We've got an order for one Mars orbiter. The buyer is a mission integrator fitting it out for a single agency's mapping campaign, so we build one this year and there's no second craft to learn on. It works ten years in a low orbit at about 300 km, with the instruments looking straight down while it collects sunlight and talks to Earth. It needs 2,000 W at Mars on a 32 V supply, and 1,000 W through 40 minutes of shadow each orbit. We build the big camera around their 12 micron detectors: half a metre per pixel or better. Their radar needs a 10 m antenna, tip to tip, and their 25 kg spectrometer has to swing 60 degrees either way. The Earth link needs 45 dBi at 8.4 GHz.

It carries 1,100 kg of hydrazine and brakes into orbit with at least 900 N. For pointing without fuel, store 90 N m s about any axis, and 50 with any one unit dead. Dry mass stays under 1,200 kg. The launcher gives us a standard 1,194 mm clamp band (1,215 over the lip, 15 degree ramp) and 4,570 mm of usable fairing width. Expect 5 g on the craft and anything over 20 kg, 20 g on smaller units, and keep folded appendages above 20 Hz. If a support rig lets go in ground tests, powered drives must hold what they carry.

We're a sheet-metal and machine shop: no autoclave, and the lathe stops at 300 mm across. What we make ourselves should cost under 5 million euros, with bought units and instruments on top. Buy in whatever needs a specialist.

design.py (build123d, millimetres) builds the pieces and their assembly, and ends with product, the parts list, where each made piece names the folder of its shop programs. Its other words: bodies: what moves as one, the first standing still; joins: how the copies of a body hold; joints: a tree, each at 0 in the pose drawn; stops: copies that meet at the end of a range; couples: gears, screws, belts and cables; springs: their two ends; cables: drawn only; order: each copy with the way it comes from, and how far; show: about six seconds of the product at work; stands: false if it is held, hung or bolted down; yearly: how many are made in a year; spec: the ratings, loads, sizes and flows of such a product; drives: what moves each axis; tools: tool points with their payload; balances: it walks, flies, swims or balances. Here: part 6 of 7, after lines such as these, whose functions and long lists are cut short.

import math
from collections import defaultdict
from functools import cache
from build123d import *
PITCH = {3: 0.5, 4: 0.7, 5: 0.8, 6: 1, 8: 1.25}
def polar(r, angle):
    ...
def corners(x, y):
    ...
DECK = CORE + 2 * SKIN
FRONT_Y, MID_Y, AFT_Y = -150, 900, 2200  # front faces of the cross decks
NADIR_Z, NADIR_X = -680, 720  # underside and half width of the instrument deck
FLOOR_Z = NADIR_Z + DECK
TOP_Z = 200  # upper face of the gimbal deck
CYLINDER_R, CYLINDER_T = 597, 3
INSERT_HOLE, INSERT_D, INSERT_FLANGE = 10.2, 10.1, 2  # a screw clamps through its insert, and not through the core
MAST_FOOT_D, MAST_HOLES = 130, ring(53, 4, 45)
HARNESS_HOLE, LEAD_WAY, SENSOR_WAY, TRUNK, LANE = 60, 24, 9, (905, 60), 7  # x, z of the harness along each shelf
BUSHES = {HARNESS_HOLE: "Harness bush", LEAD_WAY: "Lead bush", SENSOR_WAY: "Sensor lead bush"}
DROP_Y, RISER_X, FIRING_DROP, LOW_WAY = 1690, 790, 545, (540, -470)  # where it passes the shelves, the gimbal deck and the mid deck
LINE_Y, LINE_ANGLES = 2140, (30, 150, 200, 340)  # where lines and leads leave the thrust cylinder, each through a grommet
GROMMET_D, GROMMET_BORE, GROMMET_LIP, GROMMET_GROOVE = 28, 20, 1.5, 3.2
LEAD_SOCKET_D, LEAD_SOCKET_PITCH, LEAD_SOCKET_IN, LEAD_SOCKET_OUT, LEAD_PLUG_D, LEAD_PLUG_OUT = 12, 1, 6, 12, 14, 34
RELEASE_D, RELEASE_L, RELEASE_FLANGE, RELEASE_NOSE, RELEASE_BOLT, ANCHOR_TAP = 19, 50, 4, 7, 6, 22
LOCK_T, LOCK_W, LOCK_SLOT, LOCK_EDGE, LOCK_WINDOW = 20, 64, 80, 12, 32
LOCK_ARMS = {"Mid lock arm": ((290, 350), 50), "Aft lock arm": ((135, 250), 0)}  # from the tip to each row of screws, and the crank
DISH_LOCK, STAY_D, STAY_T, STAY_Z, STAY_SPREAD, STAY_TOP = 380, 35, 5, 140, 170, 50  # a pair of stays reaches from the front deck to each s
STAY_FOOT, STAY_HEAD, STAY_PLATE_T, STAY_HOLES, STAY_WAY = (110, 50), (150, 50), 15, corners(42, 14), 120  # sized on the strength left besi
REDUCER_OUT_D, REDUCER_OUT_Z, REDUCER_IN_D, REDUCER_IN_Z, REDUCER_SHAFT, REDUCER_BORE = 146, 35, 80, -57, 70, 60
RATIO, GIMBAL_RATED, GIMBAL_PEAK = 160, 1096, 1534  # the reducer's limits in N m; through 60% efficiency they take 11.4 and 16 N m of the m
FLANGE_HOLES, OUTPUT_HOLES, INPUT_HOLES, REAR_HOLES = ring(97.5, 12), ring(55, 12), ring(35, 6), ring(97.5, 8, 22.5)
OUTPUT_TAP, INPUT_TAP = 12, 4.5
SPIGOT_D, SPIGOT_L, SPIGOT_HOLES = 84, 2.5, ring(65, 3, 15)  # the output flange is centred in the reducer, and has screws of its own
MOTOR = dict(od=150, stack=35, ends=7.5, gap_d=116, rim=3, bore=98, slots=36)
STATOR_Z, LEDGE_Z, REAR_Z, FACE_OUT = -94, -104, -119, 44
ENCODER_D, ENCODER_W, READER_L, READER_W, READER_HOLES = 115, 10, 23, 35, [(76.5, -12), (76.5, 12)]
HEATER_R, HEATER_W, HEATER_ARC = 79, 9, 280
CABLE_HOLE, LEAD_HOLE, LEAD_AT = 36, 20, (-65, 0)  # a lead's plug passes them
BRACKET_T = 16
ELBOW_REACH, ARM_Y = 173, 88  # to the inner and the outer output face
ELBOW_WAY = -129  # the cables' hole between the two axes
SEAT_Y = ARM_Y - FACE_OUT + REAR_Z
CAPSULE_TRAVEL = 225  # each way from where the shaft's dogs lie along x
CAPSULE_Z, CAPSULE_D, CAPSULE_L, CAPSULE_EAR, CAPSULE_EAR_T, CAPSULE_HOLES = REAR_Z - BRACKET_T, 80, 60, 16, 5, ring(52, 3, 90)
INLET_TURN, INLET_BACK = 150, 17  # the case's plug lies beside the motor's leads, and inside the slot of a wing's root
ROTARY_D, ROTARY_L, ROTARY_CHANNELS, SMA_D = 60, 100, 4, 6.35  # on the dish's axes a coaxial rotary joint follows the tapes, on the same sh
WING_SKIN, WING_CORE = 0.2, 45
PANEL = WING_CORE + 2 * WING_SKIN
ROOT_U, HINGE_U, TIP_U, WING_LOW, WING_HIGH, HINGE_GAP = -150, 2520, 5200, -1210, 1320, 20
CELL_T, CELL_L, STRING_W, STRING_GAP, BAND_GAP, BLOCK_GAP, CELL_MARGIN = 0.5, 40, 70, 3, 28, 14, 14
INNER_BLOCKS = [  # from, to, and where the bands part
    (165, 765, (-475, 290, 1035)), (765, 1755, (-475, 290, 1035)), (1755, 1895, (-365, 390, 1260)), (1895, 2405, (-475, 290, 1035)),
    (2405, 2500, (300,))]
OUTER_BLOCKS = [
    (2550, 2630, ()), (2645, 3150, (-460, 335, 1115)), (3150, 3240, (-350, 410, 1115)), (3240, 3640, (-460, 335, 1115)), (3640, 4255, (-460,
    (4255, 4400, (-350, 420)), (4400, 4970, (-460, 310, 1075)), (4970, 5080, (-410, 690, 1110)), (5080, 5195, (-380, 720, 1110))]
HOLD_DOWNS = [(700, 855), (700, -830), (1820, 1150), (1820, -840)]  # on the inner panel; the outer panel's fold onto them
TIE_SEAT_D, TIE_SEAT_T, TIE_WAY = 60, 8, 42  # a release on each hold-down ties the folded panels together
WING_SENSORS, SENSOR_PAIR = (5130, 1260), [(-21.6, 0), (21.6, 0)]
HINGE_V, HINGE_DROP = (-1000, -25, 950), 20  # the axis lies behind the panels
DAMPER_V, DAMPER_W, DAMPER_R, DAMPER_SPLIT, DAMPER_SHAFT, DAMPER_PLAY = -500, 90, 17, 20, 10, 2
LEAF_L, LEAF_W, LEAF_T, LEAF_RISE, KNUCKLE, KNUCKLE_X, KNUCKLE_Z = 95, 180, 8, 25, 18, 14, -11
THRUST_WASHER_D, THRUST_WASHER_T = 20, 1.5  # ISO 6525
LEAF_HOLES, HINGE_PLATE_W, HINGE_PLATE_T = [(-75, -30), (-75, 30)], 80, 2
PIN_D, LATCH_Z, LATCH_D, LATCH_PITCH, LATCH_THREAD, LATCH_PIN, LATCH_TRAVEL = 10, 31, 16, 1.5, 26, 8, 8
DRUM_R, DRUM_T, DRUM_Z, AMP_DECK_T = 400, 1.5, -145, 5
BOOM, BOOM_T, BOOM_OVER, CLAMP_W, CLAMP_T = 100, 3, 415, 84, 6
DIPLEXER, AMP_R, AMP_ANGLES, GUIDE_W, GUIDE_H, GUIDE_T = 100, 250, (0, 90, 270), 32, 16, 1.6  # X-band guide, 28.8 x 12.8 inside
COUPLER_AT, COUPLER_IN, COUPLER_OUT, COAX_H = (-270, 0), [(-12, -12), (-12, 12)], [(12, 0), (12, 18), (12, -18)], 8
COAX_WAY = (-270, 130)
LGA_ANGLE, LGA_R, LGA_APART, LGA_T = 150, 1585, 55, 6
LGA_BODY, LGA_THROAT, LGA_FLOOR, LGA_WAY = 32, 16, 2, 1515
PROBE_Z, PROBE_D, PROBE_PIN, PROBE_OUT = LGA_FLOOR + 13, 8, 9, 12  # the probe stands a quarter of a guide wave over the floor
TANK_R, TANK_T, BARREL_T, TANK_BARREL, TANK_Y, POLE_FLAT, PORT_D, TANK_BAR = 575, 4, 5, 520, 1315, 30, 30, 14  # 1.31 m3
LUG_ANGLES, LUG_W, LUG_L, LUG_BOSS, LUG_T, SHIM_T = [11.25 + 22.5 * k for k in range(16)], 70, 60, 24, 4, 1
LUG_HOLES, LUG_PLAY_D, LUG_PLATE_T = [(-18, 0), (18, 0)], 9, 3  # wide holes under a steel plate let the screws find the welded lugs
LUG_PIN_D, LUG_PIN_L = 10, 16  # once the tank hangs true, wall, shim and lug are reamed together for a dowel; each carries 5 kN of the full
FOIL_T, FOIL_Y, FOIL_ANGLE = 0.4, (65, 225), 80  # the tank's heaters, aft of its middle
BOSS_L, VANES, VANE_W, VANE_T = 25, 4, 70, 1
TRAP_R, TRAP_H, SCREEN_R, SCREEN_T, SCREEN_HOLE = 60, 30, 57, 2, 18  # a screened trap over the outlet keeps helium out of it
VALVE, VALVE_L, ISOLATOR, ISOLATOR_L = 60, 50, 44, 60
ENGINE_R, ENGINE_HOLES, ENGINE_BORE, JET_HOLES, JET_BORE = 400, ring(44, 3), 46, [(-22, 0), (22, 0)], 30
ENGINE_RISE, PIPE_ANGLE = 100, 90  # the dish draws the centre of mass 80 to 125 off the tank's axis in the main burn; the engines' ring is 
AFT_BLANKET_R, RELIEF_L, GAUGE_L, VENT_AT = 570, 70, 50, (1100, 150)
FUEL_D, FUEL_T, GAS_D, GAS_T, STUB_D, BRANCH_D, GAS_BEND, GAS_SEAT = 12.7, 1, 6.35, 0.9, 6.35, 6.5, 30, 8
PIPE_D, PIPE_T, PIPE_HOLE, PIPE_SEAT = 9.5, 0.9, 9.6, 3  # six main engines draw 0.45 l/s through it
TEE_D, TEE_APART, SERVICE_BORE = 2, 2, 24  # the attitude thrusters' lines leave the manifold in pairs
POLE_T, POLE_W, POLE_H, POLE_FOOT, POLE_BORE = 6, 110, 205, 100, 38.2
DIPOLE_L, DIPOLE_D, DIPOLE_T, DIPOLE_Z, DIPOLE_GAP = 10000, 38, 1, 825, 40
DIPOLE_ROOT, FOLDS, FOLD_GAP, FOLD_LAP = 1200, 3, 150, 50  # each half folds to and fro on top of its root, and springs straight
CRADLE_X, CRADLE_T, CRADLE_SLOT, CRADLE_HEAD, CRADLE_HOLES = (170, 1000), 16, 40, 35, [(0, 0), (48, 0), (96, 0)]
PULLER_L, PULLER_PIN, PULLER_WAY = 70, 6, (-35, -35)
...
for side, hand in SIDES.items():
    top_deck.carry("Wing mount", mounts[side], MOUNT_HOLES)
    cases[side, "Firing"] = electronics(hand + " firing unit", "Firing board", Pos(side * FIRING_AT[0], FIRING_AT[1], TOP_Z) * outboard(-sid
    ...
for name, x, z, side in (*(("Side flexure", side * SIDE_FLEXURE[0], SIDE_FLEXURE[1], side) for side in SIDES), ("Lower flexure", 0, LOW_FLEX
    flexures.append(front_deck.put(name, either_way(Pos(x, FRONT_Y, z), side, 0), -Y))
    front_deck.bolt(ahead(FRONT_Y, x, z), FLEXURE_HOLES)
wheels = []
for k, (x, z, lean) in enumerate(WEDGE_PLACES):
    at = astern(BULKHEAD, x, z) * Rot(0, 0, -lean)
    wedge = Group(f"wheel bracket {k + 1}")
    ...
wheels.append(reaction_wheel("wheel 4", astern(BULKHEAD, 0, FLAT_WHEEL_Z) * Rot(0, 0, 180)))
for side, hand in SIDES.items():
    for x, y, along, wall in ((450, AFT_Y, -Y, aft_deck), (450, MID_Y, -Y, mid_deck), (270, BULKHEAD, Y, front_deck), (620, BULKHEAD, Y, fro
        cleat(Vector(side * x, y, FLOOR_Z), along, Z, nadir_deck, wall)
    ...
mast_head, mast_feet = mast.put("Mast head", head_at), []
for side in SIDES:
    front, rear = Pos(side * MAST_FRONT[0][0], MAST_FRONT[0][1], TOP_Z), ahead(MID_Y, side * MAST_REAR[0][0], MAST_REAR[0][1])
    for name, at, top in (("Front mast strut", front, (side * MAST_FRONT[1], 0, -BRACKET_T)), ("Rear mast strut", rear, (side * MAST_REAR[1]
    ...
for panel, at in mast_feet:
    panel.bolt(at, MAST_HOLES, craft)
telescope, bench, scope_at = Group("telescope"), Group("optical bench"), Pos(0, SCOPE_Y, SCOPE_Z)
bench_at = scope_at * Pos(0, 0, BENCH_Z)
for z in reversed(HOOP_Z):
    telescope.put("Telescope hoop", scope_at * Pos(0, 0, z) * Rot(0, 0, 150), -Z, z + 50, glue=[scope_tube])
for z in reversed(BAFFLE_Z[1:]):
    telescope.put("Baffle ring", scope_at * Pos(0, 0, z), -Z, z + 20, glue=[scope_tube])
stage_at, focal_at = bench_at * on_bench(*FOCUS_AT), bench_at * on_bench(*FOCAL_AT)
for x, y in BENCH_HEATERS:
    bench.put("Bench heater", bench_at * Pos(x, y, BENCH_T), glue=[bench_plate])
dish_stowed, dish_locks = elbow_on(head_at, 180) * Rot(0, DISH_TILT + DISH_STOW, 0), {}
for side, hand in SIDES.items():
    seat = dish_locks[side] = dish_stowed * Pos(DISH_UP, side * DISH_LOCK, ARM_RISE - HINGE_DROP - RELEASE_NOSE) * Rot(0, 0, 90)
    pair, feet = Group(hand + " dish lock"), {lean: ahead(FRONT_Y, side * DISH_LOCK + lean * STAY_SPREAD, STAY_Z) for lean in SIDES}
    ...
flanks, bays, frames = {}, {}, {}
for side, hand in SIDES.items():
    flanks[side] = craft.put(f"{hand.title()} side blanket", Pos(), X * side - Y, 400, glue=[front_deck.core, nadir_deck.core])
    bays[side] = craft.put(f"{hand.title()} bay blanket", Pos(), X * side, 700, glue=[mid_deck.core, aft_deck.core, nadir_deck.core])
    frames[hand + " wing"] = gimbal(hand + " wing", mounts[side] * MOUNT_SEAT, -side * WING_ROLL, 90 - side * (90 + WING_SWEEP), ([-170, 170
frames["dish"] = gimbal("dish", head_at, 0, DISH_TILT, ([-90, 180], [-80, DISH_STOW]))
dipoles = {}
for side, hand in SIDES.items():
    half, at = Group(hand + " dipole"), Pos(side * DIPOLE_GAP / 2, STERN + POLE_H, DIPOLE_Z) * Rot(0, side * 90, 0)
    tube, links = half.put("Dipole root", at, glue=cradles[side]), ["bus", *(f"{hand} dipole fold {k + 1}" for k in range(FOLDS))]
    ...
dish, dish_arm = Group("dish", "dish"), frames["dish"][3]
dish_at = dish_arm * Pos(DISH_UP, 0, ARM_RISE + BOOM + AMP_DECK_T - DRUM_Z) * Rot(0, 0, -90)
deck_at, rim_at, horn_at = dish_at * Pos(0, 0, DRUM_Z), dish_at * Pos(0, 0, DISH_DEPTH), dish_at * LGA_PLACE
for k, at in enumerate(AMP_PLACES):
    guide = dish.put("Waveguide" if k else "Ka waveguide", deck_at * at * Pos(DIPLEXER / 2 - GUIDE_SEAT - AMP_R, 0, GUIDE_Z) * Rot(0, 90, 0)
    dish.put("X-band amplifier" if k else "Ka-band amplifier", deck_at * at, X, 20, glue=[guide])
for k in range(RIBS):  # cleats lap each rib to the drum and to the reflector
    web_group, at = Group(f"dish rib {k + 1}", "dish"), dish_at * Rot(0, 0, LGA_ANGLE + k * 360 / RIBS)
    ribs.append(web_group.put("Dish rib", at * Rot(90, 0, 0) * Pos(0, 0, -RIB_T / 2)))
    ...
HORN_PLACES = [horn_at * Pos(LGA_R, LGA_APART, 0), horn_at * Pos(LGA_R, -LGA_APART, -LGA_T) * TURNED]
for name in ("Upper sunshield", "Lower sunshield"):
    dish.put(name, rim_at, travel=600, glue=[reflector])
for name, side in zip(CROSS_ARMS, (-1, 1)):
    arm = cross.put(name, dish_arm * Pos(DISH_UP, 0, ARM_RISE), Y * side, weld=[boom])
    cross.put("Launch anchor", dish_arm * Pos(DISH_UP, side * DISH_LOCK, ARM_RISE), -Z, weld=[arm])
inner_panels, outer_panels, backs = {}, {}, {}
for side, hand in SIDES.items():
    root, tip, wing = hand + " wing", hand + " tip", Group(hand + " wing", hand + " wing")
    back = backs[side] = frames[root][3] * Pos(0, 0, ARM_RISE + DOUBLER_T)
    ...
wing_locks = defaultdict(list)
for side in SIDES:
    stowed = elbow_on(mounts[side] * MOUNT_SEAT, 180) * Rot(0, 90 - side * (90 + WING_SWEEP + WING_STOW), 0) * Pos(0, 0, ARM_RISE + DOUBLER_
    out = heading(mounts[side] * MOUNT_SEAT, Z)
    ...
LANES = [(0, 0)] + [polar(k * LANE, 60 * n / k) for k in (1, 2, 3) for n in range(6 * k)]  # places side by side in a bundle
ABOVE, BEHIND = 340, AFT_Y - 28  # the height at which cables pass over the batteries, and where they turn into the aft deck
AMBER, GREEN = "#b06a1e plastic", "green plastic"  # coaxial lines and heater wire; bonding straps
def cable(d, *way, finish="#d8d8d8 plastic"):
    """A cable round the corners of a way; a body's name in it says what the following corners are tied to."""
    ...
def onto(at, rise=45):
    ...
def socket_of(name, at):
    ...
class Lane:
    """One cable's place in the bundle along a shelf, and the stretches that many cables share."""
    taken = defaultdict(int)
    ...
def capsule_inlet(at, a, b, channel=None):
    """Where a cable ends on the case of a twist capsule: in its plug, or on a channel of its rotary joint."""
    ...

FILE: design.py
def across(name, d, source, a, b, channel=None, **finish):
    """A lead from source to the capsule of a gimbal's inner axis. It gives the start of the lead that goes on from the capsule's shaft, out behind the elbow."""
    inner, _, elbow, _ = frames[name]
    end = capsule_inlet(inner, a, b, channel)
    cable(d, *source, point(end, 70, -55, 25), *onto(end, 25), **finish)
    return [name + " elbow", point(outlets[name + " inner"], 0, -b / 2, a / 2), *(point(elbow, ELBOW_WAY + a, SEAT_Y - y, b) for y in (-15, BRACKET_T + INLET_BACK))]


def beyond(name, d, source, a, b, channel=None, **finish):
    """The same, and a lead along the elbow to the capsule of the outer axis. It gives the start of the lead at the root arm."""
    _, outer, elbow, _ = frames[name]
    *way, behind = across(name, d, source, a, b, channel, **finish)
    end = onto(capsule_inlet(outer, a, b, channel), 25)
    cable(d, *way, behind + heading(outer, Z) * heading(outer, Z).dot(end[0] - behind), *end, **finish)
    return [name, *(point(outlets[name + " outer"], x, -b / 2, a / 2) for x in (0, 20))]


def actuator_leads(name, axis, side):
    """One cable for the motor's phases and Hall sensors, one for the heater and the encoder."""
    at = frames[name][axis]
    for d, b in ((5, -1.9), (3, 2.6)):
        lane = Lane(side, "front")
        way = (lane.mast if name == "dish" else lane.riser)(d, lane.leave("Drive", 0))
        way = [*across(name, d, way, 9, b), point(at, LEAD_AT[0], -b, CAPSULE_Z - INLET_BACK)] if axis else [*way, point(at, LEAD_AT[0], -b, REAR_Z - 70)]
        if d == 5:
            cable(d, *way, point(at, LEAD_AT[0], -b, STATOR_Z - MOTOR["ends"] - 3))
        else:
            cable(d, *way, point(at, LEAD_AT[0], -b, LEDGE_Z - 4), *(point(at, *polar(70, angle), LEDGE_Z - 4) for angle in (145, 110, 75, 40)), point(at, 66, READER_W / 2, LEDGE_Z - 4))
            cable(1.5, point(at, LEAD_AT[0], -b, LEDGE_Z - 12), point(at, *polar(HEATER_R, 157), LEDGE_Z - 7), point(at, *polar(HEATER_R, 150), LEDGE_Z - FOIL_T))


def to_aft(lane, x, z, *rest):
    """From the shelf to a hole in the aft deck."""
    if z < 0:
        return [*lane.drop(TRUNK[1], -90), (x, BEHIND - 50, z), *rest]
    return [*lane.drop(TRUNK[1], ABOVE), *([(x, BEHIND, ABOVE), (x, BEHIND, z)] if z < ABOVE else [(x, BEHIND - 70, z)]), *rest]


def to_floor(lane, at):
    return [*lane.drop(TRUNK[1]), *lane.floor(at.position), *onto(at)]

def to_nadir(lane, at):
    """From the front bay down to a hole in the instrument deck."""
    return [lane.at(620, 235, -440), point(at, 0, 0, -DECK - 55)]


def through_cylinder(angle, k):
    return [Vector(x, LINE_Y, z) + Vector(0, *polar(6.5, 60 * k)) for x, z in (polar(r, angle) for r in (CYLINDER_R + 70, CYLINDER_R - 60))]


def lug_screw(k):
    """The head of a tank lug's aft screw."""
    return tank_at * Rot(0, 0, LUG_ANGLES[k]) * Pos(CYLINDER_R + LUG_PLATE_T + HEADS["ISO4762", 6][1], 0, 0) * Rot(0, 90, 0) * Pos(*LUG_HOLES[1])


def deck_screw(at, spot):
    """The head of a screw that holds what stands on a deck at that place."""
    return at * Pos(*spot, -DECK - INSERT_FLANGE - HEADS["ISO7380", 5][1]) * TURNED


SUPPLY_AND_DATA = (4, ("Power", AFT), 3), (3, ("Computer", 1), -3)  # the two leads of a camera: size, plug, and place in their hole
for side, hand in SIDES.items():
    wing, back, battery = hand + " wing", backs[side], batteries[side]
    on_wing = lambda u, v, z: point(back, side * u, v, z)
    regulator = socket_of("Array regulator", floor_units["Array regulator"][side < 0])
    ahead_of, aft_of = lambda: Lane(side, "front"), lambda: Lane(side, "aft")

    # Solar circuits, one for each panel, and the wing's sun sensors
    for d, a, b, v in ((6, 0, -9, 150), (6, 0, 9, 170), (3, -9, 0, 185)):
        lane, low = ahead_of(), -d / 2 - 0.3
        source = [*onto(regulator)[::-1], *lane.floor(regulator.position)[::-1], *lane.drop(TRUNK[1])] if d == 6 else lane.leave("Computer", 0)
        way = [*beyond(wing, d, lane.riser(d, source), a, b), on_wing(130, 120, -26), on_wing(200, v, -22), on_wing(330, v, low), on_wing(HINGE_U - 200, v, low)]
        if b < 0:
            way += [on_wing(HINGE_U + 8, v, -10), on_wing(HINGE_U + 8, v, PANEL + 9), on_wing(INNER_BLOCKS[-1][1] - BLOCK_GAP - 5, v, PANEL + CELL_T + 3)]
        elif b > 0:
            way[-1:] = [on_wing(HINGE_U - 500, v + 30, low), on_wing(HINGE_U - 500, 570, low), on_wing(HINGE_U - 80, 570, low), on_wing(HINGE_U, 560, -HINGE_DROP), hand + " tip",
                        on_wing(HINGE_U, 250, -HINGE_DROP), on_wing(HINGE_U - 4, 205, PANEL + 9), on_wing(OUTER_BLOCKS[1][0] + 5, 195, PANEL + CELL_T + 3)]
        else:
            way += [on_wing(HINGE_U - 120, 590, low), on_wing(HINGE_U, 610, -HINGE_DROP), hand + " tip", on_wing(HINGE_U, 790, -HINGE_DROP), on_wing(HINGE_U + 200, 830, low),
                    on_wing(WING_SENSORS[0], 1000, low), on_wing(*WING_SENSORS, low)]
        cable(d, *way)
    # A pair of cores to each of the releases that tie the panels together
    lane = Lane(side, "deck")
    start = lane.riser(4, lane.fire(WING_BANK))
    for (u, v), (a, b) in zip(HOLD_DOWNS, corners(1.1, 1.1)):
        top = PANEL + TIE_SEAT_T + RELEASE_FLANGE + RELEASE_L
        cable(2, *beyond(wing, 2, start, a, b), on_wing(130, 120, -26), on_wing(200, 130, -22), on_wing(330, 130 + 2 * a + b, -1.3), on_wing(u - 150, 130 + 2 * a + b, -1.3),
              on_wing(u - 150, v - TIE_WAY, -1.3), *(on_wing(u, v + y, z) for y, z in ((-TIE_WAY, -9), (-TIE_WAY, top + 12), (0, top + 12), (0, top))))
    for axis in (0, 1):
        actuator_leads(wing, axis, side)
    actuator_leads("dish", side < 0, side)

    # Battery: eleven vessels and a fuse in series, between the regulator and the power unit; the right one's minus is earthed to its plate
    posts = [[battery * Pos(x + pole * (-1) ** (k // 3) * TERMINAL, y, BATTERY_T - VESSEL_SEAT + VESSEL_H + 12) for pole in (-1, 1)] for k, (x, y) in enumerate(VESSELS)]
    for a, b in zip(posts, posts[1:]):
        cable(6, *onto(a[1], 25)[::-1], *onto(b[0], 25), finish="red plastic")
    studs = [battery * Pos(FUSE_AT[0] + pole * TERMINAL, FUSE_AT[1], BATTERY_T + FUSE_H) for pole in (1, -1)]
    cable(6, *onto(posts[-1][1], 25)[::-1], *onto(studs[0], posts[-1][1].position.Z + 25 - studs[0].position.Z), finish="red plastic")
    for post, colour in ((posts[0][0], "black plastic"), (studs[1], "red plastic")):
        lane, rise = aft_of(), ABOVE - post.position.Z
        cable(6, *onto(regulator)[::-1], *lane.floor(regulator.position)[::-1], *lane.drop(ABOVE), *onto(post, rise - 8), finish=colour)
        cable(6, *lane.leave("Power", SUPPLY), *lane.drop(DECK / 2 + SOCKET_Z, ABOVE + 10), *onto(post, rise + 2), finish=colour)
    if side > 0:
        cable(4, *onto(posts[0][0], 20)[::-1], *onto(battery * Pos(*EARTH_AT, BATTERY_T + 3), VESSEL_H + 10), finish=GREEN)
    cable(4, *onto(battery * Pos(*EARTH_AT, BATTERY_T + 3), ABOVE - DECK - BATTERY_T)[::-1], *onto(lug_screw(1 if side > 0 else 6), 80), finish=GREEN)

    # The arming plug's two cores, the supplies of drive unit and computer, and the command line
    for pole in (1, -1):
        lane = aft_of()
        tip, out = lane.leave("Power", ARMING)
        x, z = side * ARMING_AT[0] + 4 * pole, ARMING_AT[1]
        cable(6, tip, out, (out.X, out.Y, ABOVE + 20), (x, BEHIND, ABOVE + 20), (x, BEHIND, z), (x, STERN + ARMING_T - SOCKET_IN, z), finish="red plastic")
    for d, source, load in (*[(5, ("Power", FORE), ("Drive", 1))] * 2, (4, ("Power", FORE), ("Computer", 1)), (3, ("Computer", 0), ("Drive", 1)), (3, ("Computer", 0), ("Power", AFT))):
        lane = aft_of()
        cable(d, *lane.leave(*source), *lane.leave(*load)[::-1])

    # Wheels and attitude sensors
    for wheel in wheels[side < 0::2]:
        lane = ahead_of()
        cable(5, *lane.leave("Power", FORE), *lane.inboard(), (side * 400, 340, -60), *onto(wheel.plug, 70))
    lane, at = aft_of(), socket_of("Inertial unit", ahead(AFT_Y, side * INERTIAL_AT[0], INERTIAL_AT[1]) * outboard(side))
    cable(4, *lane.leave("Power", AFT), *lane.drop(TRUNK[1], ABOVE), *onto(at))
    transponder = socket_of("Transponder", astern(MID_Y + DECK, side * TRANSPONDER_AT[0], TRANSPONDER_AT[1]) * outboard(side))
    lane = aft_of()
    cable(4, *lane.leave("Power", AFT), lane.at(TRUNK[0], 1250, TRUNK[1]), *onto(transponder, 90))
    lane = aft_of()
    cable(3, *lane.leave("Computer", 0), lane.at(TRUNK[0], 1200, TRUNK[1]), *onto(transponder, 80))
    for d, source, offset in SUPPLY_AND_DATA:
        lane, x, z = aft_of(), side * TRACKER_AT[0], TRACKER_AT[1] + offset
        cable(d, *lane.leave(*source), *to_aft(lane, x, z, (x, STERN + 5, z), trackers[side].position + Z * offset))
        if side < 0:
            lane, x, z = aft_of(), NAVIGATION_AT[0], NAVIGATION_AT[1] + offset
            cable(d, *lane.leave(*source), *to_aft(lane, x, z, (x, STERN, z)))
    lane, (x, z) = aft_of(), AFT_SENSORS
    cable(3, *lane.leave("Computer", 0), *to_aft(lane, side * x, z, (side * x, STERN + 1, z)))
    lane = aft_of()
    cable(3, *lane.leave("Computer", 0), *to_floor(lane, Pos(side * NADIR_SENSORS[0], NADIR_SENSORS[1], NADIR_Z - 1))[:-2], *onto(Pos(side * NADIR_SENSORS[0], NADIR_SENSORS[1], NADIR_Z - 1), 120))

    # The firing unit's supply, with the command line, and the loop through its separation switch
    lane = ahead_of()
    cable(5, *lane.fire_aft(FEED), *lane.leave("Power", FORE)[::-1])
    lane, high, low = ahead_of(), LINE_ANGLES[side < 0], LINE_ANGLES[2 + (side > 0)]
    cable(4, *lane.fire_aft(FEED), *lane.drop(TRUNK[1], ABOVE), *through_cylinder(high, 3), *onto(plate_at * SWITCH_SEATS[side] * Pos(0, 0, -RELEASE_L) * TURNED))
    # The releases that hold the wing and the dish to the bus, and the dipole's pin pullers
    for name in LOCK_ARMS:
        for base, hole in wing_locks[side, name]:
            fork = [point(base, *p) for p in ((-LOCK_SLOT - 30, 0, LOCK_T + 2.5), (10 - LOCK_SLOT, 0, LOCK_T + 2.5), (17 - LOCK_SLOT, 0, LOCK_T / 2), (-RELEASE_L, 0, LOCK_T / 2))]
            if name == "Aft lock arm":
                lane = ahead_of()
                cable(2, *lane.fire_aft(WING_BANK), *to_aft(lane, hole.position.X, hole.position.Z, point(hole, 0, 0, LOCK_T + 2.5)), *fork)
            else:
                lane, foot = Lane(side, "deck"), point(hole, 0, 0, LOCK_T + 2.5)
                over = foot + heading(base, Y) * math.copysign(LOCK_W / 2 + LOCK_EDGE, heading(base, Y).dot(base.position - foot))
                cable(2, *lane.fire(WING_BANK)[:3 - (foot.Z > TOP_Z)], *[(side * FIRING_DROP, FIRING_AT[1], ABOVE)] * (foot.Z > TOP_Z), foot, over, *fork)
    lane, end = Lane(side, "deck"), dish_locks[side] * Pos(0, 0, -RELEASE_L) * TURNED
    cable(3, *lane.fire(SHUT_BANK), (side * 500, 300, 110), *((side * STAY_WAY, y, SCOPE_WAY_Z) for y in (120, FRONT_Y - 30)),
          (side * (DISH_LOCK - STAY_SPREAD + 16), FRONT_Y - 130, STAY_Z + 66), *onto(end, 120))
    for at in pullers[side]:
        lane, x, z = ahead_of(), at.position.X + side * PULLER_WAY[0], DIPOLE_Z + PULLER_WAY[1]
        aft_deck.drill(aft_deck.at, [(x, z)], SENSOR_WAY)
        cable(3, *lane.fire_aft(SHUT_BANK), *to_aft(lane, x, z, (x, at.position.Y + 20, z)), *onto(at * Pos(0, 0, PULLER_L), 30))
    # Attitude thrusters: each has a lead to its valve, one to its heaters, and a titanium line, welded into its hole in the manifold. A heater wire of 3 W,
    # with a lead of its own, is taped along the line under a wrap of blanket; the lines stand among the cables
    for at, angle in zip(jets[side], (high, low)):
        for k, seat in enumerate(JET_SEATS):
            stub, line, inward = at * seat * Pos(0, 0, -55), point(at, 0, 6 - 12 * k, 2), heading(at, (0, 2 * k - 1, 0))
            tee = [Vector(x, TANK_Y + VALVE_Y, z + ENGINE_RISE) for x, z in (polar(r, angle + (2 * k - 1) * TEE_APART) for r in (ENGINE_R + FUEL_D / 2, ENGINE_R + 70))]
            way = [*tee, *through_cylinder(angle, k)[::-1], Vector(line.X, LINE_Y, line.Z), line + Y * 4, point(stub, 0, 0, -14), stub.position]
            cable(3, *way, finish="titanium")
            beside = (Y.cross(way[4] - way[3]).normalized() - Y * 0.5) * 2
            cable(1, *(p + beside for p in way), finish=AMBER)
            coil, heaters = ([point(at * seat, 0, 0, -z) + inward * r for r in (26, 14)] for z in (32, 14))
            for lane, y, end in ((ahead_of(), 0, coil), (aft_of(), 3, heaters), (aft_of(), -3, [point(stub, 0, 0, -4) + beside + inward * r for r in (16, 0)])):
                lead = point(at, 6 - 12 * k, y, 12)
                cable(2, *(lane.fire_aft(JET_BANK) if end is coil else lane.leave("Power", HEATERS)), *to_aft(lane, lead.X, lead.Z, lead, *end))
    # The six engines of this side: one cable has a pair of cores for each valve, and another the circuits of their bed and valve heaters
    row = [k % len(ENGINE_PLACES) for k in (range(-3, 3) if side > 0 else range(8, 2, -1))]
    flank = lambda k, z, toward: (centre := point(ENGINE_PLACES[k], 0, 0, z)) + (toward - centre).normalized() * (17 if k % 2 else 22)
    valve_lane, heater_lane = ahead_of(), aft_of()
    for z, k, way in ((-45, row[3], [*valve_lane.fire_aft(ENGINE_BANK), *valve_lane.drop(TRUNK[1], -90), *through_cylinder(low, 2)]),
                      (-20, row[2], [*heater_lane.leave("Power", HEATERS), *heater_lane.drop(TRUNK[1], ABOVE), *through_cylinder(high, 4)])):
        cable(4, *way, beside := point(ENGINE_PLACES[k], 55, 0, z), flank(k, z, beside))
        for a, b in zip(row, row[1:]):
            cable(4, flank(a, z, point(ENGINE_PLACES[b], 0, 0, z)), flank(b, z, point(ENGINE_PLACES[a], 0, 0, z)))
    # One firing unit works the latch valve and the other the isolation valve. Heater leads go to both, to the manifold and to the fill line's heater wire
    end = isolator_at * ISOLATOR_END if side > 0 else outlet_at * Pos(-VALVE / 2 - 70, 0, 0) * Rot(0, -90, 0)
    lane = ahead_of()
    cable(3, *lane.fire_aft(SHUT_BANK), *lane.drop(TRUNK[1], -90), *through_cylinder(low, 3), *onto(end, 80))
    lane = aft_of()
    way = [*lane.leave("Power", HEATERS), *lane.drop(TRUNK[1], -90)]
    cable(2, *way, *through_cylinder(low, 4), *onto(end * Pos(0, 8), 70))
    if side > 0:
        wire = [Vector(x, y, -GAS_D / 2 - 0.5) for x, y in ((BOSS_L, FILL_PATH[0][1]), *FILL_PATH[1:])]
        cable(1, wire[0], wire[1] - X * GAS_BEND * 0.6, wire[1] + Y * GAS_BEND * 0.6, wire[2], finish=AMBER)
        cable(2, *way, *through_cylinder(low, 5), wire[2] - Z * 30, wire[2])
    else:
        cable(2, *way, *through_cylinder(low, 5), *onto(manifold_at * Pos(*polar(ENGINE_R, 145), -FUEL_D / 2 - FOIL_T) * TURNED, 30))
    # Tank heater
    lane, angle = aft_of(), LINE_ANGLES[side < 0]
    over_tank = [(x, TANK_Y + y, z) for r, y in ((TANK_R + 10, 450), (TANK_R + 2, FOIL_Y[1] + 30), (TANK_R + 2, FOIL_Y[1] - 10)) for x, z in [polar(r, angle)]]
    cable(3, *lane.leave("Power", AFT), *lane.drop(TRUNK[1], ABOVE), *through_cylinder(angle, 2), *over_tank)

    # Units on the instrument deck: supply from the power unit, data to the computer
    for name, (at, *_) in floor_units.items():
        if name != "Array regulator" and at.position.X * side > 0:
            for d, source in ((5, ("Power", AFT)), (3, ("Computer", 1))):
                lane = aft_of()
                cable(d, *lane.leave(*source), *to_floor(lane, socket_of(name, at)))

# The power units are tied by two cores, and the computers by the command line; each of the four reaches the recorder. What crosses passes under the thrust cylinder
UNDER = [Vector(x, DROP_Y + 60, z) for x, z in ((-680, -420), (-330, FLOOR_Z + 25), (330, FLOOR_Z + 25), (680, -420))]
for d, end, shift in ((6, ("Power", SUPPLY), 0), (6, ("Power", SUPPLY), 7), (3, ("Computer", 0), 13)):
    port, starboard, level = Lane(-1, "aft"), Lane(1, "aft"), DECK / 2 + SOCKET_Z
    cable(d, *port.leave(*end), *port.drop(level, -90), *(p + Y * shift for p in UNDER), *starboard.drop(-90, level), *starboard.leave(*end)[::-1])
for source, plug, shift in ((("Computer", 0), recorder.plugs[0], 10), (("Power", AFT), recorder.plugs[1], 15)):
    port, starboard = Lane(-1, "aft"), Lane(1, "aft")
    cable(4, *port.leave(*source), *port.drop(TRUNK[1], -90), *(p - Y * shift for p in UNDER), *onto(recorder.plugs[1], 28))
    cable(4, *starboard.leave(*source), *starboard.drop(TRUNK[1], -90), (720, plug.position.Y, -400), *onto(plug, 28))

# Straps bond the thrust cylinder to the mid, aft and instrument decks; struts, mast and tank carry the earth on from there
for k, screw in ((2, deck_screw(mast_feet[1][1], MAST_HOLES[0])), (3, deck_screw(astern(STERN, CRADLE_X[0], DIPOLE_Z), CRADLE_HOLES[0])), (13, deck_screw(azimuth_at, SERVO_REAR[0]))):
    cable(4, *onto(lug_screw(k))[::-1], *onto(screw), finish=GREEN)

# The pipe's heater hangs on the manifold's; the helium regulator's isolation valve
cable(2, *onto(manifold_at * Pos(*polar(ENGINE_R, PIPE_ANGLE - 8), -FUEL_D / 2 - FOIL_T) * TURNED, 20)[::-1], *onto(pipe_at * Pos(0, -PIPE_D / 2 - FOIL_T, PIPE_L - 40) * Rot(90, 0, 0), 30))
lane = Lane(-1, "deck")
cable(3, *lane.fire(SHUT_BANK), *onto(Pos(-VALVE / 2 - 70, HELIUM_Y, 0) * Rot(0, -90, 0), 120))

# The tank's pressure sensor, and the relief valve's vent line, which ends outside the aft deck
regulator_at, lane = tank_at * Pos(0, 0, POLE_Y + BOSS_L), Lane(1, "front")
cable(3, *lane.leave("Computer", 0), *lane.inboard(), (200, HELIUM_Y, 120), *onto(regulator_at * GAUGE_PORT * Pos(0, 0, GAUGE_L), 40))
lane = Lane(1, "front")
cable(6, *onto(regulator_at * RELIEF_PORT * Pos(0, 0, RELIEF_L), 40)[::-1], (450, HELIUM_Y - 100, 50), *lane.inboard()[::-1], *to_aft(lane, *VENT_AT, (VENT_AT[0], STERN + 40, VENT_AT[1])), finish="titanium")

# Cameras, relay antenna and spectrometer
for side, at in ((1, below(*CONTEXT_AT)), (-1, below(*COLOUR_AT))):
    for d, source, offset in ((4, ("Power", FORE), 3), (3, ("Computer", 1), -3)):
        lane = Lane(side, "front")
        cable(d, *lane.leave(*source), *lane.inboard(), *to_nadir(lane, at * Pos(offset, 0)), point(at, offset, 0, 0))
lane = Lane(-1, "low")
cable(5, *onto(socket_of("Relay radio", floor_units["Relay radio"][0]))[::-1], *(lane.at(LOW_WAY[0], y, LOW_WAY[1]) for y in (MID_Y + 90, MID_Y - 90)), (-620, 600, -440), *to_nadir(lane, below(*RELAY_AT)), below(*RELAY_AT).position)
for d, source, offset, optics in ((5, ("Power", FORE), 0, True), (3, ("Computer", 1), -5, True), (4, ("Power", FORE), 7, False)):
    lane = Lane(-1, "front")
    cable(d, *lane.leave(*source), *lane.inboard(), *to_nadir(lane, SCANNER_WAY * Pos(0, offset, 0)), point(SCANNER_WAY, 0, offset, 60), point(scan_at, 0, offset, -60),
          *(["spectrometer", point(scan_at, 0, offset, SERVO_L + SERVO_FLANGE + 10)] if optics else [point(scan_at, 0, offset + 1, 4)]))

# Sounder: to the azimuth drive, and through it to the elevation drive and the optics
for d, source, offset, reach in ((4, ("Power", AFT), 8, 0), (4, ("Power", AFT), -5, 1), (4, ("Power", AFT), 0, 2), (3, ("Computer", 1), 4, 2)):
    lane = Lane(1, "aft")
    way = [*lane.leave(*source), *lane.drop(TRUNK[1]), *lane.floor(azimuth_at.position), point(azimuth_at, offset, 0, -DECK - 140)]
    round_yoke = ["sounder yoke", point(yoke_at, YOKE_BACK + offset, 0, 28), point(yoke_at, YOKE_BACK - 50, 80, 28), point(yoke_at, -40, 80, 50 - offset), point(elevation_at, 0, -offset * 1.6, -50)]
    ends = [point(azimuth_at, offset, 0, 4)], [*round_yoke, point(elevation_at, 0, -offset * 1.6, 4)], [*round_yoke, "sounder", point(elevation_at, 0, -offset * 1.6, SERVO_L + SERVO_FLANGE + 10)]
    cable(d, *way, *ends[reach])

# Telescope: from its electronics to the focal plane, the focus drive, the bench's heaters and, down a metering tube and along a vane, the spider's heater
HEATER_TABS = [bench_at * Pos(x, y - BENCH_HEATER[1] / 2 + 5, BENCH_T + FOIL_T) for x, y in BENCH_HEATERS]
down_to = lambda end: onto(end, point(scope_at, 0, 0, SCOPE_L - 110).Z - end.position.Z)
for d, x, end in (
        (5, 2, down_to(socket_of("Focal plane unit", focal_at))), (3, -2.5, down_to(stage_at * Pos(-STAGE_L / 2 - 15, 0, 29))), (2, 7, down_to(HEATER_TABS[0])),
        (2, -5.5, down_to(HEATER_TABS[1])),
        (2, -8, [*down_to(scope_at * Pos(*METER_HOLES[1], SPIDER_Z - 1.4)), point(scope_at, *polar(SPIDER_HEATER[1] - 5, METER_ANGLES[1]), SPIDER_Z - 1.4)])):
    lane, inlet = Lane(1, "low"), point(scope_at, SCOPE_LEAD[0] + x, SCOPE_LEAD[1], SCOPE_L - 60)
    cable(d, *onto(socket_of("Telescope electronics", floor_units["Telescope electronics"][0]))[::-1], *(lane.at(LOW_WAY[0], y, LOW_WAY[1]) for y in (MID_Y + 90, MID_Y - 90)),
          lane.at(620, 600, -420), lane.at(620, 300, -380), lane.at(560, 290, 100), (x, 120, SCOPE_WAY_Z), (x, inlet.Y, SCOPE_WAY_Z), inlet, *end)
# Radar: a lead to each half of the dipole, and from it the radiating wire, which runs inside the tubes to the tip
for side in SIDES:
    lane, radar = Lane(-1, "aft"), socket_of("Radar electronics", floor_units["Radar electronics"][0])
    cable(4, *onto(radar)[::-1], *lane.floor(radar.position)[::-1], *lane.drop(ABOVE), *((DIPOLE_WAY[0] + 3 * side, y, DIPOLE_WAY[1]) for y in (BEHIND - 70, STERN + 60)),
          *((side * x, STERN + POLE_H + y, DIPOLE_Z + z) for x, y, z in ((4, 0, 65), (4, 0, 0), (100, DIPOLE_D / 2 - DIPOLE_T - 2, 0))))
    wall = Y * (DIPOLE_D / 2 - DIPOLE_T - 0.8)
    cable(1.5, Vector(side * 100, STERN + POLE_H, DIPOLE_Z) + wall,
          *(item for link, end in dipoles[side] for item in (point(end, 0, 0, -2) + wall, link, point(end, 0, 0, FOLD_GAP + 2) + wall)),
          Vector(side * (DIPOLE_L / 2 - 10), STERN + POLE_H, DIPOLE_Z) + wall)

# Dish: a supply to each amplifier. Each transponder has two coaxial lines: one brings what the diplexer receives, and one takes its signal to the coupler,
# which drives all three amplifiers. The diplexer's switch reaches each low-gain horn's probe
OVER, coupler_top = UNITS["X-band amplifier"][2] + 42, deck_at * Pos(*COUPLER_AT, UNITS["Drive coupler"][2] + COAX_H)
channels = iter(range(ROTARY_CHANNELS))

for side, a, b, load in ((1, 0, -9, 0), (1, 0, 9, 2), (-1, -9, 0, 1), (1, -6, 8, "receive"), (-1, -6, -8, "receive"), (1, 0, 3, "send"), (-1, 0, -3, "send")):
    lane, (x, y), coax = Lane(side, "front"), (DISH_LEAD[0] + a, DISH_LEAD[1] + b), {"finish": AMBER} if isinstance(load, str) else {}
    transponder = socket_of("Transponder", astern(MID_Y + DECK, side * TRANSPONDER_AT[0], TRANSPONDER_AT[1]) * outboard(side))
    source = [*onto(transponder, 70)[::-1], lane.at(TRUNK[0], 1110, TRUNK[1])] if coax else lane.leave("Power", FORE if load else AFT)
    way = [*beyond("dish", 4, lane.mast(4, source, **coax), a, b, next(channels) if coax else None, **coax),
           point(dish_arm, 200, ARM_Y + 35, 30 + b), point(deck_at, x, y, -AMP_DECK_T - BOOM - 30)]
    if load == "receive":
        cable(4, *way, point(deck_at, x, y, 45 + b), *onto(deck_at * Pos(-DIPLEXER / 2, side * 20 - 20, 45 + b) * Rot(0, -90, 0), 50), **coax)
    elif load == "send":
        cable(4, *way, point(deck_at, x, y, 78 + b), *onto(coupler_top * Pos(*COUPLER_IN[side > 0]), 45 + b), **coax)
    else:
        cable(4, *way, *(point(deck_at, *p, OVER) for p in [(x, y), (330, -130), (330, 130)][:(2, 3, 1)[load]]), *onto(socket_of("X-band amplifier", deck_at * AMP_PLACES[load]), 34))
for side in SIDES:  # each firing unit has its own coils in the diplexer's switch
    lane, (a, b) = Lane(side, "deck"), (6, side * 9)
    x, y = DISH_LEAD[0] + a, DISH_LEAD[1] + b
    cable(3, *beyond("dish", 3, lane.mast(3, lane.fire(JET_BANK)), a, b), point(dish_arm, 200, ARM_Y + 35, 30 + b), point(deck_at, x, y, -AMP_DECK_T - BOOM - 30),
          point(deck_at, x, y, COIL_SOCKETS[side].position.Z), *onto(deck_at * COIL_SOCKETS[side] * Pos(0, 0, COAX_H), 35))
for k, (spot, at) in enumerate(zip(COUPLER_OUT, AMP_PLACES)):
    inlet = deck_at * at * Pos(*AMP_INPUT, UNITS["X-band amplifier"][2] + COAX_H)
    cable(4, *onto(coupler_top * Pos(*spot), OVER - UNITS["Drive coupler"][2] - COAX_H)[::-1], *[point(deck_at, 0, 55, OVER)] * (k == 0), *onto(inlet, 34), finish=AMBER)
for y, at, through in ((34, HORN_PLACES[0], [point(horn_at, LGA_WAY, LGA_APART, -50)]), (22, HORN_PLACES[1], [])):
    cable(4, *onto(deck_at * Pos(-DIPLEXER / 2, y, 25) * Rot(0, -90, 0), 60)[::-1], *(point(deck_at, COAX_WAY[0], COAX_WAY[1] - 28 + y, z) for z in (25, -50)),
          point(dish_at, *polar(520 + y, LGA_ANGLE - 2), DRUM_Z - 30), point(dish_at, *polar(1400 + y, LGA_ANGLE - 1), 430), *through,
          *onto(at * PROBE_SEAT * Pos(0, 0, PROBE_OUT), LGA_R - LGA_BODY - PROBE_OUT - LGA_WAY), finish=AMBER)

# Inside each case and wheel: a lead from a socket to each plug of the board, and from a wheel's board up to its motor
SOCKETS = {
    "Power board": {
        "inlet": SUPPLY, "arming": ARMING, "CMD": AFT, "A": HEATERS, "B": HEATERS, "DRIVES": FORE,
        **{f"OUT{k}": FORE if k in (1, 2, 4, 5, 6, 9, 12) else AFT for k in range(1, len(OUTPUT_ROWS) + 1)}},
    "Firing board": {"inlet": FEED, "separation": FEED, "CMD": FEED, "A": ENGINE_BANK, "B": JET_BANK, "C": WING_BANK, "D": SHUT_BANK}}
HEAVY = {("Power board", "inlet"): 5, ("Power board", "arming"): 5, ("Power board", "DRIVES"): 4, ("Drive board", "inlet"): 4}  # a core to each pole: 10 mm2 for 40 A, 6 for 20 A
for case in (*cases.values(), recorder):
    second = {name: name in ("inlet", "LEFT", "SCIENCE") or (case.board, name) == ("Drive board", "CMD") for name in PLUGS[case.board]}
    onward = [("CMD", FORE)] * (case.board == "Power board")  # the command line goes on to the wheels, the firing unit and all else that this socket feeds
    for k, (name, number) in enumerate([*SOCKETS.get(case.board, second).items(), *onward]):
        socket, (x, y), (a, b) = case.sockets[number], PLUGS[case.board][name], LANES[k]
        plug = case.at * Pos(x, y, CASE_WALL + CASE_BOSS + BOARD_T + PLUG_H)
        if d := HEAVY.get((case.board, name)):
            for pole, colour in ((3.6, "red plastic"), (-3.6, "black plastic")):
                pin = plug * Pos(*((pole, 0) if case.board == "Drive board" else (0, pole)))
                cable(d, *(point(socket, -6, pole, -depth) for depth in (SOCKET_IN, 40)), *onto(pin, 21), finish=colour)
        else:
            cable(3 if name in ("inlet", "separation") or name[:3] == "OUT" else 2, *(point(socket, a / 3, b / 3, -depth) for depth in (SOCKET_IN, 19)), *onto(plug, 17),
                  finish="red plastic" if name == "inlet" else "white plastic")
for wheel in wheels:
    plug = {name: wheel.at * Pos(x, y, WHEEL_BASE_T + SPACER_L + BOARD_T + PLUG_H) for name, (x, y) in PLUGS["Wheel board"].items()}
    top = WHEEL_STATOR_Z + WHEEL_MOTOR["stack"] + WHEEL_MOTOR["ends"] + 1.5
    for v, outside, inside in ((1.5, "inlet", "M motor"), (-1.5, "CMD", "M Hall")):
        cable(2.5, *(point(wheel.at * WHEEL_SOCKET, 0, v, -depth) for depth in (SOCKET_IN, 35)), *onto(plug[outside], 17))
        cable(2.5, *onto(plug[inside], 11)[::-1], *(point(wheel.at, x, v, z) for x, z in ((WHEEL_LEAD[0], 32), (WHEEL_LEAD[0], top), (-26.5, top))))


# ================================================================ Pieces

AL, HARD, SOFT, TITANIUM, STAINLESS = "aluminium 6061-T6", "aluminium 7075-T6", "aluminium 5052-H32", "titanium grade 2", "stainless steel 304"
MADE = {  # material and finish; what radiates heat is anodised
    (AL, "aluminium"): [
        "Thrust cylinder", "Cleat", "Deck insert", "Lower strut", "Front mast strut", "Rear mast strut", "Strut foot", "Mast head", "Engine plate", "Lug shim",
        "Rotor hub", "Output flange", "Sensor tube", "Hinge plate", "Hold-down", "Root doubler", "Panel sleeve", "Dish rib", "Horn gusset", "Dish boom", "Boom clamp",
        "Feed tube", "Feed horn", "Waveguide", "Subreflector rod", "Horn bracket", "Low-gain horn", "Wheel base", "Wheel housing", "Wheel cover", "Electronics case",
        "Case lid", "Battery plate", "Telescope bench", "Cover post", "Mirror stand", "Mast foot", "Launch anchor", "Ka feed tube", "Power case",
        "Arming plate", "Mid lock arm", "Aft lock arm", "Lock post", "Release seat", "Long cross arm", "Short cross arm", "Rib cleat", "Dipole cradle"],
    (AL, "anodised aluminium"): ["Amplifier deck"],
    ("aluminium 6063-T6", "aluminium"): ["Launch ring", "Deck ring", "Drum ring"],
    (AL, "#4a4a4a paint"): ["Actuator housing", "Right stay", "Left stay", "Stay foot", "Stay head"],
    (AL, "black paint"): ["Root collar", "Telescope spider", "Telescope cover", "Side flexure", "Lower flexure", "Post collar", "Cable guard"],
    (HARD, "aluminium"): ["Mid skin", "Top skin", "Shelf skin", "Web skin", "Elbow", "Root arm", "Hinge leaf"],
    (HARD, "anodised aluminium"): ["Aft skin", "Nadir skin", "Inner skin", "Outer skin"],
    (HARD, "#404040 paint"): ["Front skin"],
    ("foam", "#9a9a9a plastic"): ["Aft core", "Mid core", "Front core", "Nadir core", "Top core", "Shelf core", "Web core"],
    (SOFT, "aluminium"): [
        "Wing mount", "Pole bracket", "Thruster bracket", "Wheel bracket", "Scan pedestal", "Sounder yoke", "Reflector", "Subreflector",
        "Patch bracket", "Tracker bracket"],
    (SOFT, "anodised aluminium"): ["Dish drum"],
    (SOFT, "#8c8c8c paint"): ["Nose cap"],
    (SOFT, "black paint"): ["Telescope tube", "Telescope hoop", "Baffle ring", "Telescope shade", "Pupil stop"],
    (TITANIUM, "titanium"): [
        "Tank dome", "Tank barrel", "Tank vane", "Barrel vane", "Sponge panel", "Tank trap", "Tank boss", "Outlet boss", "Tank lug", "Fuel manifold", "Fuel pipe",
        "Fill line", "Helium line", "Mirror post", "Upper fuel manifold"],
    (STAINLESS, "stainless steel"): ["Wheel rotor", "Wheel shaft", "Hinge pin", "Lug plate", "Bearing stop"],
    ("stainless spring steel 301", "stainless steel"): ["Hinge spring"],
    ("stainless spring steel 301", "blackened steel"): ["Fold sleeve"],
    ("PTFE", "white plastic"): ["Spring arbor"],
    ("foam", "white plastic"): ["Feed spacer"],
    ("phenolic laminate", "#606060 plastic"): ["Dipole root", "Dipole tube"],
    ("PET", "#8c8c8c plastic"): ["Upper sunshield", "Lower sunshield"],
    ("fabric", "#505050 fabric"): [
        "Right side blanket", "Left side blanket", "Right shoulder blanket", "Left shoulder blanket", "Right bay blanket", "Left bay blanket", "Roof blanket",
        "Mast blanket", "Spine blanket", "Face blanket", "Aft blanket", "Thruster blanket", "Right eave blanket", "Left eave blanket"],
    ("FR4", "green plastic"): ["Wheel board", "Power board", "Firing board", "Drive board", "Computer board", "Recorder board"],
    (TITANIUM, "steel"): ["Mirror boss"]}


def tapped(points, d, z, depth):
    return [{"male": False, "d": d, "pitch": PITCH[d], "from": [round(x, 3), round(y, 3), z], "to": [round(x, 3), round(y, 3), z + depth]} for x, y in points]


def bought(name, grams, finish="aluminium", material="aluminium", threads=None):
    return {"bought": name, "grams": grams, "finish": finish, "material": material, **({"threads": threads} if threads else {})}


def supplied(name, what, grams, finish="black paint"):
    return {name: bought(what, grams, finish, threads=tapped(unit_holes(name) if name in UNITS else SMALL_FIX, 5, 0, UNIT_TAP))}


REDUCER = f"strain wave reducer, high-torque hollow unit 50, {RATIO} to 1, {GIMBAL_RATED} N m average, {GIMBAL_PEAK} N m peak, bore {REDUCER_BORE}"
GIMBAL_MOTOR = "frameless torque motor 150 x 35, bore 98, Hall sensors, wound for 32 V and 30 rpm, 12 N m at 3.8 A, peak 16 N m at 5 A"
WHEEL_DRIVE = "frameless brushless motor 60 x 10 with Hall sensors, 32 V 4.5 A, 0.2 N m, 6000 rpm"
WING_CAPSULE = f"twist capsule, flat-flex cable wrap on its own bearings, {CAPSULE_TRAVEL} degrees each way, 4 circuits of 25 A and 35 of 5 A"
DISH_CAPSULE = f"{WING_CAPSULE}, with a coaxial rotary joint of {ROTARY_CHANNELS} channels, 7 to 8.5 GHz"
WHEEL_BEARING = f"angular contact bearing 7302, {BEARING_BORE} x {BEARING_OD} x {BEARING_W}, 40 deg, static 6.5 kN"
ENCODER = "magnetic ring encoder, absolute, 20 bit, 5 V"
SERVO = "hollow geared stepper actuator 80, 28 V 10 W, 8 N m, with its own driver, absolute encoder and output bearing"
SCAN_SERVO = f"hollow geared stepper actuator {SCAN_D}, 28 V 10 W, 8 N m, with its own driver, absolute encoder and crossed roller output bearing"
STAGE = "stepper linear stage with lead screw, driver and home switch, 28 V 5 W, 50 N, travel 6"
LATCH = "index plunger M16x1.5, pin 8, travel 8, no rest position"
DAMPER = f"rotary viscous damper, 100 N m s a radian, 180 degrees, splined shaft with {DAMPER_PLAY} of end play each way"
SWITCH = "sealed plunger switch, shut when free, travel 6, 32 V 10 A"
CELLS = "strings of glassed triple-junction solar cells, 28%, 48 V"
THRUSTERS = {  # newtons; watts of the valve, the bed heater and the valve heater; grams
    "Main thruster": (170, 28, 8, 4, 900), "Trim thruster": (22, 20, 4, 2, 600), "Attitude thruster": (0.9, 8, 4, 1.5, 330)}
BOUGHT = {
    "Reducer housing": bought(REDUCER, 8300, "#4a4a4a paint", "steel"),
    "Reducer output": bought(REDUCER, 2450, "steel", "steel", tapped(OUTPUT_HOLES, 8, REDUCER_OUT_Z, -OUTPUT_TAP) + tapped(SPIGOT_HOLES, 4, REDUCER_OUT_Z, -OUTPUT_TAP)),
    "Reducer input": bought(REDUCER, 1050, "steel", "steel", tapped(INPUT_HOLES, 4, REDUCER_IN_Z, INPUT_TAP)),
    "Gimbal stator": bought(GIMBAL_MOTOR, 1450, "steel", "steel"),
    "Gimbal windings": bought(GIMBAL_MOTOR, 680, "copper", "copper"),
    "Gimbal magnets": bought(GIMBAL_MOTOR, 810, "steel", "steel"),
    "Encoder ring": bought(ENCODER, 220, "steel", "steel"),
    "Encoder reader": bought(ENCODER, 25, "black plastic", "plastic"),
    "Wing capsule case": bought(WING_CAPSULE, 520, "#4a4a4a paint"),
    "Wing capsule shaft": bought(WING_CAPSULE, 330),
    "Dish capsule case": bought(DISH_CAPSULE, 1250, "#4a4a4a paint"),
    "Dish capsule shaft": bought(DISH_CAPSULE, 370),
    "Actuator heater": bought("polyimide foil heater 32 V 25 W with thermostat and thermal fuse", 5, AMBER, "plastic"),
    "Tank heater": bought("polyimide foil heater 32 V 40 W with thermostat and thermal fuse", 70, AMBER, "plastic"),
    **{name: bought(f"polyimide foil heater 32 V {watts} W with thermostat and thermal fuse", grams, AMBER, "plastic") for name, watts, grams in (
        ("Manifold heater", 25, 15), ("Pipe heater", 5, 2), ("Bench heater", 15, 5), ("Spider heater", 10, 5))},
    "Heat pipe": bought(f"flat ammonia heat pipe {HEAT_PIPE_W} x {HEAT_PIPE_T}, bent, carries 100 W", 180),
    "Ka waveguide": bought("straight waveguide WR-28, cut to length", 6),
    "Metering tube": bought(f"carbon fibre tube {METER_D} x {METER_BORE}, laid up for no thermal expansion", 135, "black plastic", "carbon fibre"),
    "Ring bond": bought("epoxy resin, aluminium filled, for injecting", 390, "#9a9a9a plastic", "resin"),
    "Launch release": bought("launch release with notched M6 bolt and retractor, 10 kN, takes 3 degrees of skew, 28 V 30 W", 90, "titanium", TITANIUM),
    "Pin puller": bought("paraffin pin puller, pin 6, stroke 25, 28 V 15 W", 80, "titanium", TITANIUM),
    "Separation switch": bought(SWITCH, 70, "stainless steel", "steel"),
    "Switch plunger": bought(SWITCH, 10, "stainless steel", "steel"),
    "Lug dowel": {"bought": f"ISO2338 {LUG_PIN_D}x{LUG_PIN_L}"},
    "Trap screen": bought(f"titanium filter disc {2 * SCREEN_R}, Dutch twill weave 165 x 800 on a backing plate", 55, "titanium", TITANIUM),
    "Balance screw": {"bought": f"ISO4026 M8x{TRIM_L}"},
    "Wheel stator": bought(WHEEL_DRIVE, 80, "steel", "steel"),
    "Wheel windings": bought(WHEEL_DRIVE, 40, "copper", "copper"),
    "Wheel magnets": bought(WHEEL_DRIVE, 45, "steel", "steel"),
    "Bearing inner ring": bought(WHEEL_BEARING, 45, "steel", "bearing steel 100Cr6"),
    "Bearing outer ring": bought(WHEEL_BEARING, 40, "steel", "bearing steel 100Cr6"),
    "Preload washer": bought(f"wave washer, nested, for a bearing of {BEARING_OD}, 3 free, 160 N at {PRELOAD_GAP}", 3, "steel", "spring steel"),
    **{name: bought(f"cable grommet, plain bush {d} x {DECK}", round(d / 11, 1), "black plastic", "PA6") for d, name in BUSHES.items()},
    "Short lead bush": bought(f"cable grommet, plain bush {LEAD_WAY} x {YOKE_T}", 0.5, "black plastic", "PA6"),
    "Line grommet": bought(f"grooved rubber grommet for a hole of {LEAD_WAY} in a wall of {CYLINDER_T}, bore {GROMMET_BORE}", 1.6, "black rubber", "silicone rubber"),
    "Board spacer": bought("round spacer M3 x 5, 6 across", 0.3),
    "Socket": bought("circular push-pull panel socket M25x1.5, keyed, 55 poles of 5 A", 35, "nickel", threads=[{"male": True, "d": SOCKET_D, "pitch": SOCKET_PITCH, "from": [0, 0, 0], "to": [0, 0, -SOCKET_IN]}]),
    "Plug": bought("circular push-pull plug, keyed, 55 poles of 5 A", 45, "nickel"),
    "Angled plug": bought("circular push-pull plug, angled, keyed, 55 poles of 5 A", 55, "nickel"),
    "Angled coaxial plug": bought(f"circular push-pull plug, angled, keyed, 40 poles of 5 A and {ROTARY_CHANNELS} coaxial contacts", 55, "nickel"),
    "Arming plug": bought("circular push-pull shorting plug, keyed, its poles bridged for 60 A", 45, "red paint"),
    "Lead socket": bought("circular push-pull panel socket M12x1, keyed, with power, signal or coaxial contacts", 9, "nickel", threads=[
        {"male": True, "d": LEAD_SOCKET_D, "pitch": LEAD_SOCKET_PITCH, "from": [0, 0, 0], "to": [0, 0, -LEAD_SOCKET_IN]}]),
    "Lead plug": bought("circular push-pull plug, keyed, with power, signal or coaxial contacts", 14, "nickel"),
    "Horn probe": bought("coaxial probe launcher M8 with SMA socket, 7 to 8.5 GHz", 9, "nickel", "brass", [
        {"male": True, "d": PROBE_D, "pitch": PITCH[PROBE_D], "from": [0, 0, 0], "to": [0, 0, LGA_THROAT - LGA_BODY]}]),
    "Pin clip": {"bought": "DIN6799 8"},
    "Thrust washer": bought(f"thrust washer {PIN_D} x {THRUST_WASHER_D} x {THRUST_WASHER_T}, PTFE-lined steel, ISO 6525", 3, "steel", "steel"),
    "Latch body": bought(LATCH, 35, "zinc steel", "zinc steel", [{"male": True, "d": LATCH_D, "pitch": LATCH_PITCH, "from": [0, 0, -1], "to": [0, 0, -LATCH_THREAD]}]),
    "Latch plunger": bought(LATCH, 35, "black", "steel"),
    "Latch nut": {"bought": "ISO4035 M16x1.5"},
    "Damper case": bought(DAMPER, 380, threads=tapped(LEAF_HOLES, 5, HINGE_DROP, -LEAF_T)),
    "Damper arm": bought(DAMPER, 240, threads=tapped(LEAF_HOLES, 5, HINGE_DROP, -LEAF_T)),
    "Inner core": bought(f"aluminium honeycomb 1/4-5052-.0007, {WING_CORE} thick, 26 kg/m3, 130 at the fittings, cut to outline, 5.55 m2", 7600),
    "Outer core": bought(f"aluminium honeycomb 3/8-5052-.0007, {WING_CORE} thick, 16 kg/m3, 130 at the fittings, cut to outline, 6.62 m2", 5200),
    **{f"{hand.title()} {panel} cells": bought(f"{CELLS} {watts} W in sunlight of 490 W/m2", grams, "#1c1c1e plastic", "glass")
       for hand in SIDES.values() for panel, watts, grams in (("inner", 600, 4400), ("outer", 750, 5600))},
    "Sun sensor": bought("coarse sun sensor, photodiode, 1 mA", 20, "white paint"),
    "Battery cell": bought("nickel-hydrogen pressure vessel, two cells, 2.6 V 50 Ah", 2600, "nickel", "steel"),
    "Battery fuse": bought("bolt-down fuse 50 A 58 V in its holder", 110, "black plastic", "plastic"),
    "Service valve": bought("hydrazine fill and drain valve with cap", 150, "titanium", TITANIUM),
    "Helium tank": bought("carbon-wrapped helium tank with fill valve, 64 l, 310 bar", 17000, "black plastic", TITANIUM),
    "Regulator": bought("two helium regulators in series, with isolation and check valves, 310 to 14 bar, 28 V 15 W", 2200, "titanium", TITANIUM),
    "Relief valve": bought("burst disc and relief valve, 17 bar", 200, "titanium", TITANIUM),
    "Pressure sensor": bought("pressure sensor, 25 bar, 28 V 1 W, RS-485", 70, "titanium", TITANIUM),
    "Latch valve": bought("hydrazine latch valve with filter, coils 28 V 15 W, thermostatic heater 3 W", 900, "titanium", TITANIUM),
    "Isolation valve": bought("hydrazine latch valve, in line, coils 28 V 15 W, thermostatic heater 3 W", 650, "titanium", TITANIUM),
    **{name: bought(f"hydrazine thruster {newtons} N, valve 28 V {coil} W, with thermostatic heaters on leads of their own, bed {bed} W and valve {warm} W", grams, "#6a6a6a paint", TITANIUM)
       for name, (newtons, coil, bed, warm, grams) in THRUSTERS.items()},
    **supplied("Transponder", "deep space transponder, X band, with the 8 GHz drive for Ka band, 28 V 16 W", 3000),
    **supplied("Inertial unit", "ring laser inertial unit, 28 V 22 W", 4500),
    **supplied("Relay radio", "UHF relay transceiver, 28 V 70 W", 5000),
    **supplied("Telescope electronics", "camera power and control unit with 28 Gbit image store, 28 V 60 W", 9000),
    **supplied("Radar electronics", "sounding radar, 20 MHz, 28 V 40 W", 11000),
    **supplied("Array regulator", "solar array and charge regulator, 48 V in, 80 V at most, 32 V 40 A out", 9000),
    **supplied("X-band amplifier", "travelling wave tube amplifier, X band, 100 W out, 28 V 172 W", 4900),
    **supplied("Ka-band amplifier", "travelling wave tube amplifier with x4 multiplier, 8 GHz in, Ka band, 35 W out, 28 V 81 W", 2300),
    **supplied("Diplexer", "waveguide diplexer and latching switch with two sets of coils, X and Ka band, 28 V 10 W", 2500, "aluminium"),
    **supplied("Drive coupler", "coaxial hybrid coupler, 8 GHz, 2 in, 3 out", 250, "aluminium"),
    **supplied("Focal plane unit", "focal plane of 14 CCDs, 28 V 60 W", 7000),
    **supplied("Star tracker", "star tracker, 28 V 10 W", 3000),
    **supplied("Navigation camera", "navigation camera, 28 V 4 W", 2800),
    **supplied("Colour camera", "wide-angle colour camera, 28 V 5 W", 1100),
    **supplied("Context camera", "context camera, 350 mm lens, 28 V 7 W", 3400),
    **supplied("Relay antenna base", "UHF helix antenna, 400 MHz", 1500),
    "Relay antenna": bought("UHF helix antenna, 400 MHz", 900, "#c8c8c8 plastic", "plastic"),
    "Spectrometer": bought("imaging spectrometer with coolers, 28 V 45 W", 25000, "#505050 paint", threads=tapped(SCAN_OUT, 5, 0, UNIT_TAP)),
    "Climate sounder": bought("infrared limb sounder, 28 V 11 W", 6000, "#505050 paint", threads=tapped(SERVO_OUT, 5, 0, UNIT_TAP)),
    "Instrument actuator case": bought(SERVO, 1000, threads=tapped(SERVO_REAR, 5, 0, UNIT_TAP)),
    "Instrument actuator output": bought(SERVO, 300),
    "Scan actuator case": bought(SCAN_SERVO, 2100, threads=tapped(SCAN_REAR, 5, 0, UNIT_TAP)),
    "Scan actuator output": bought(SCAN_SERVO, 800),
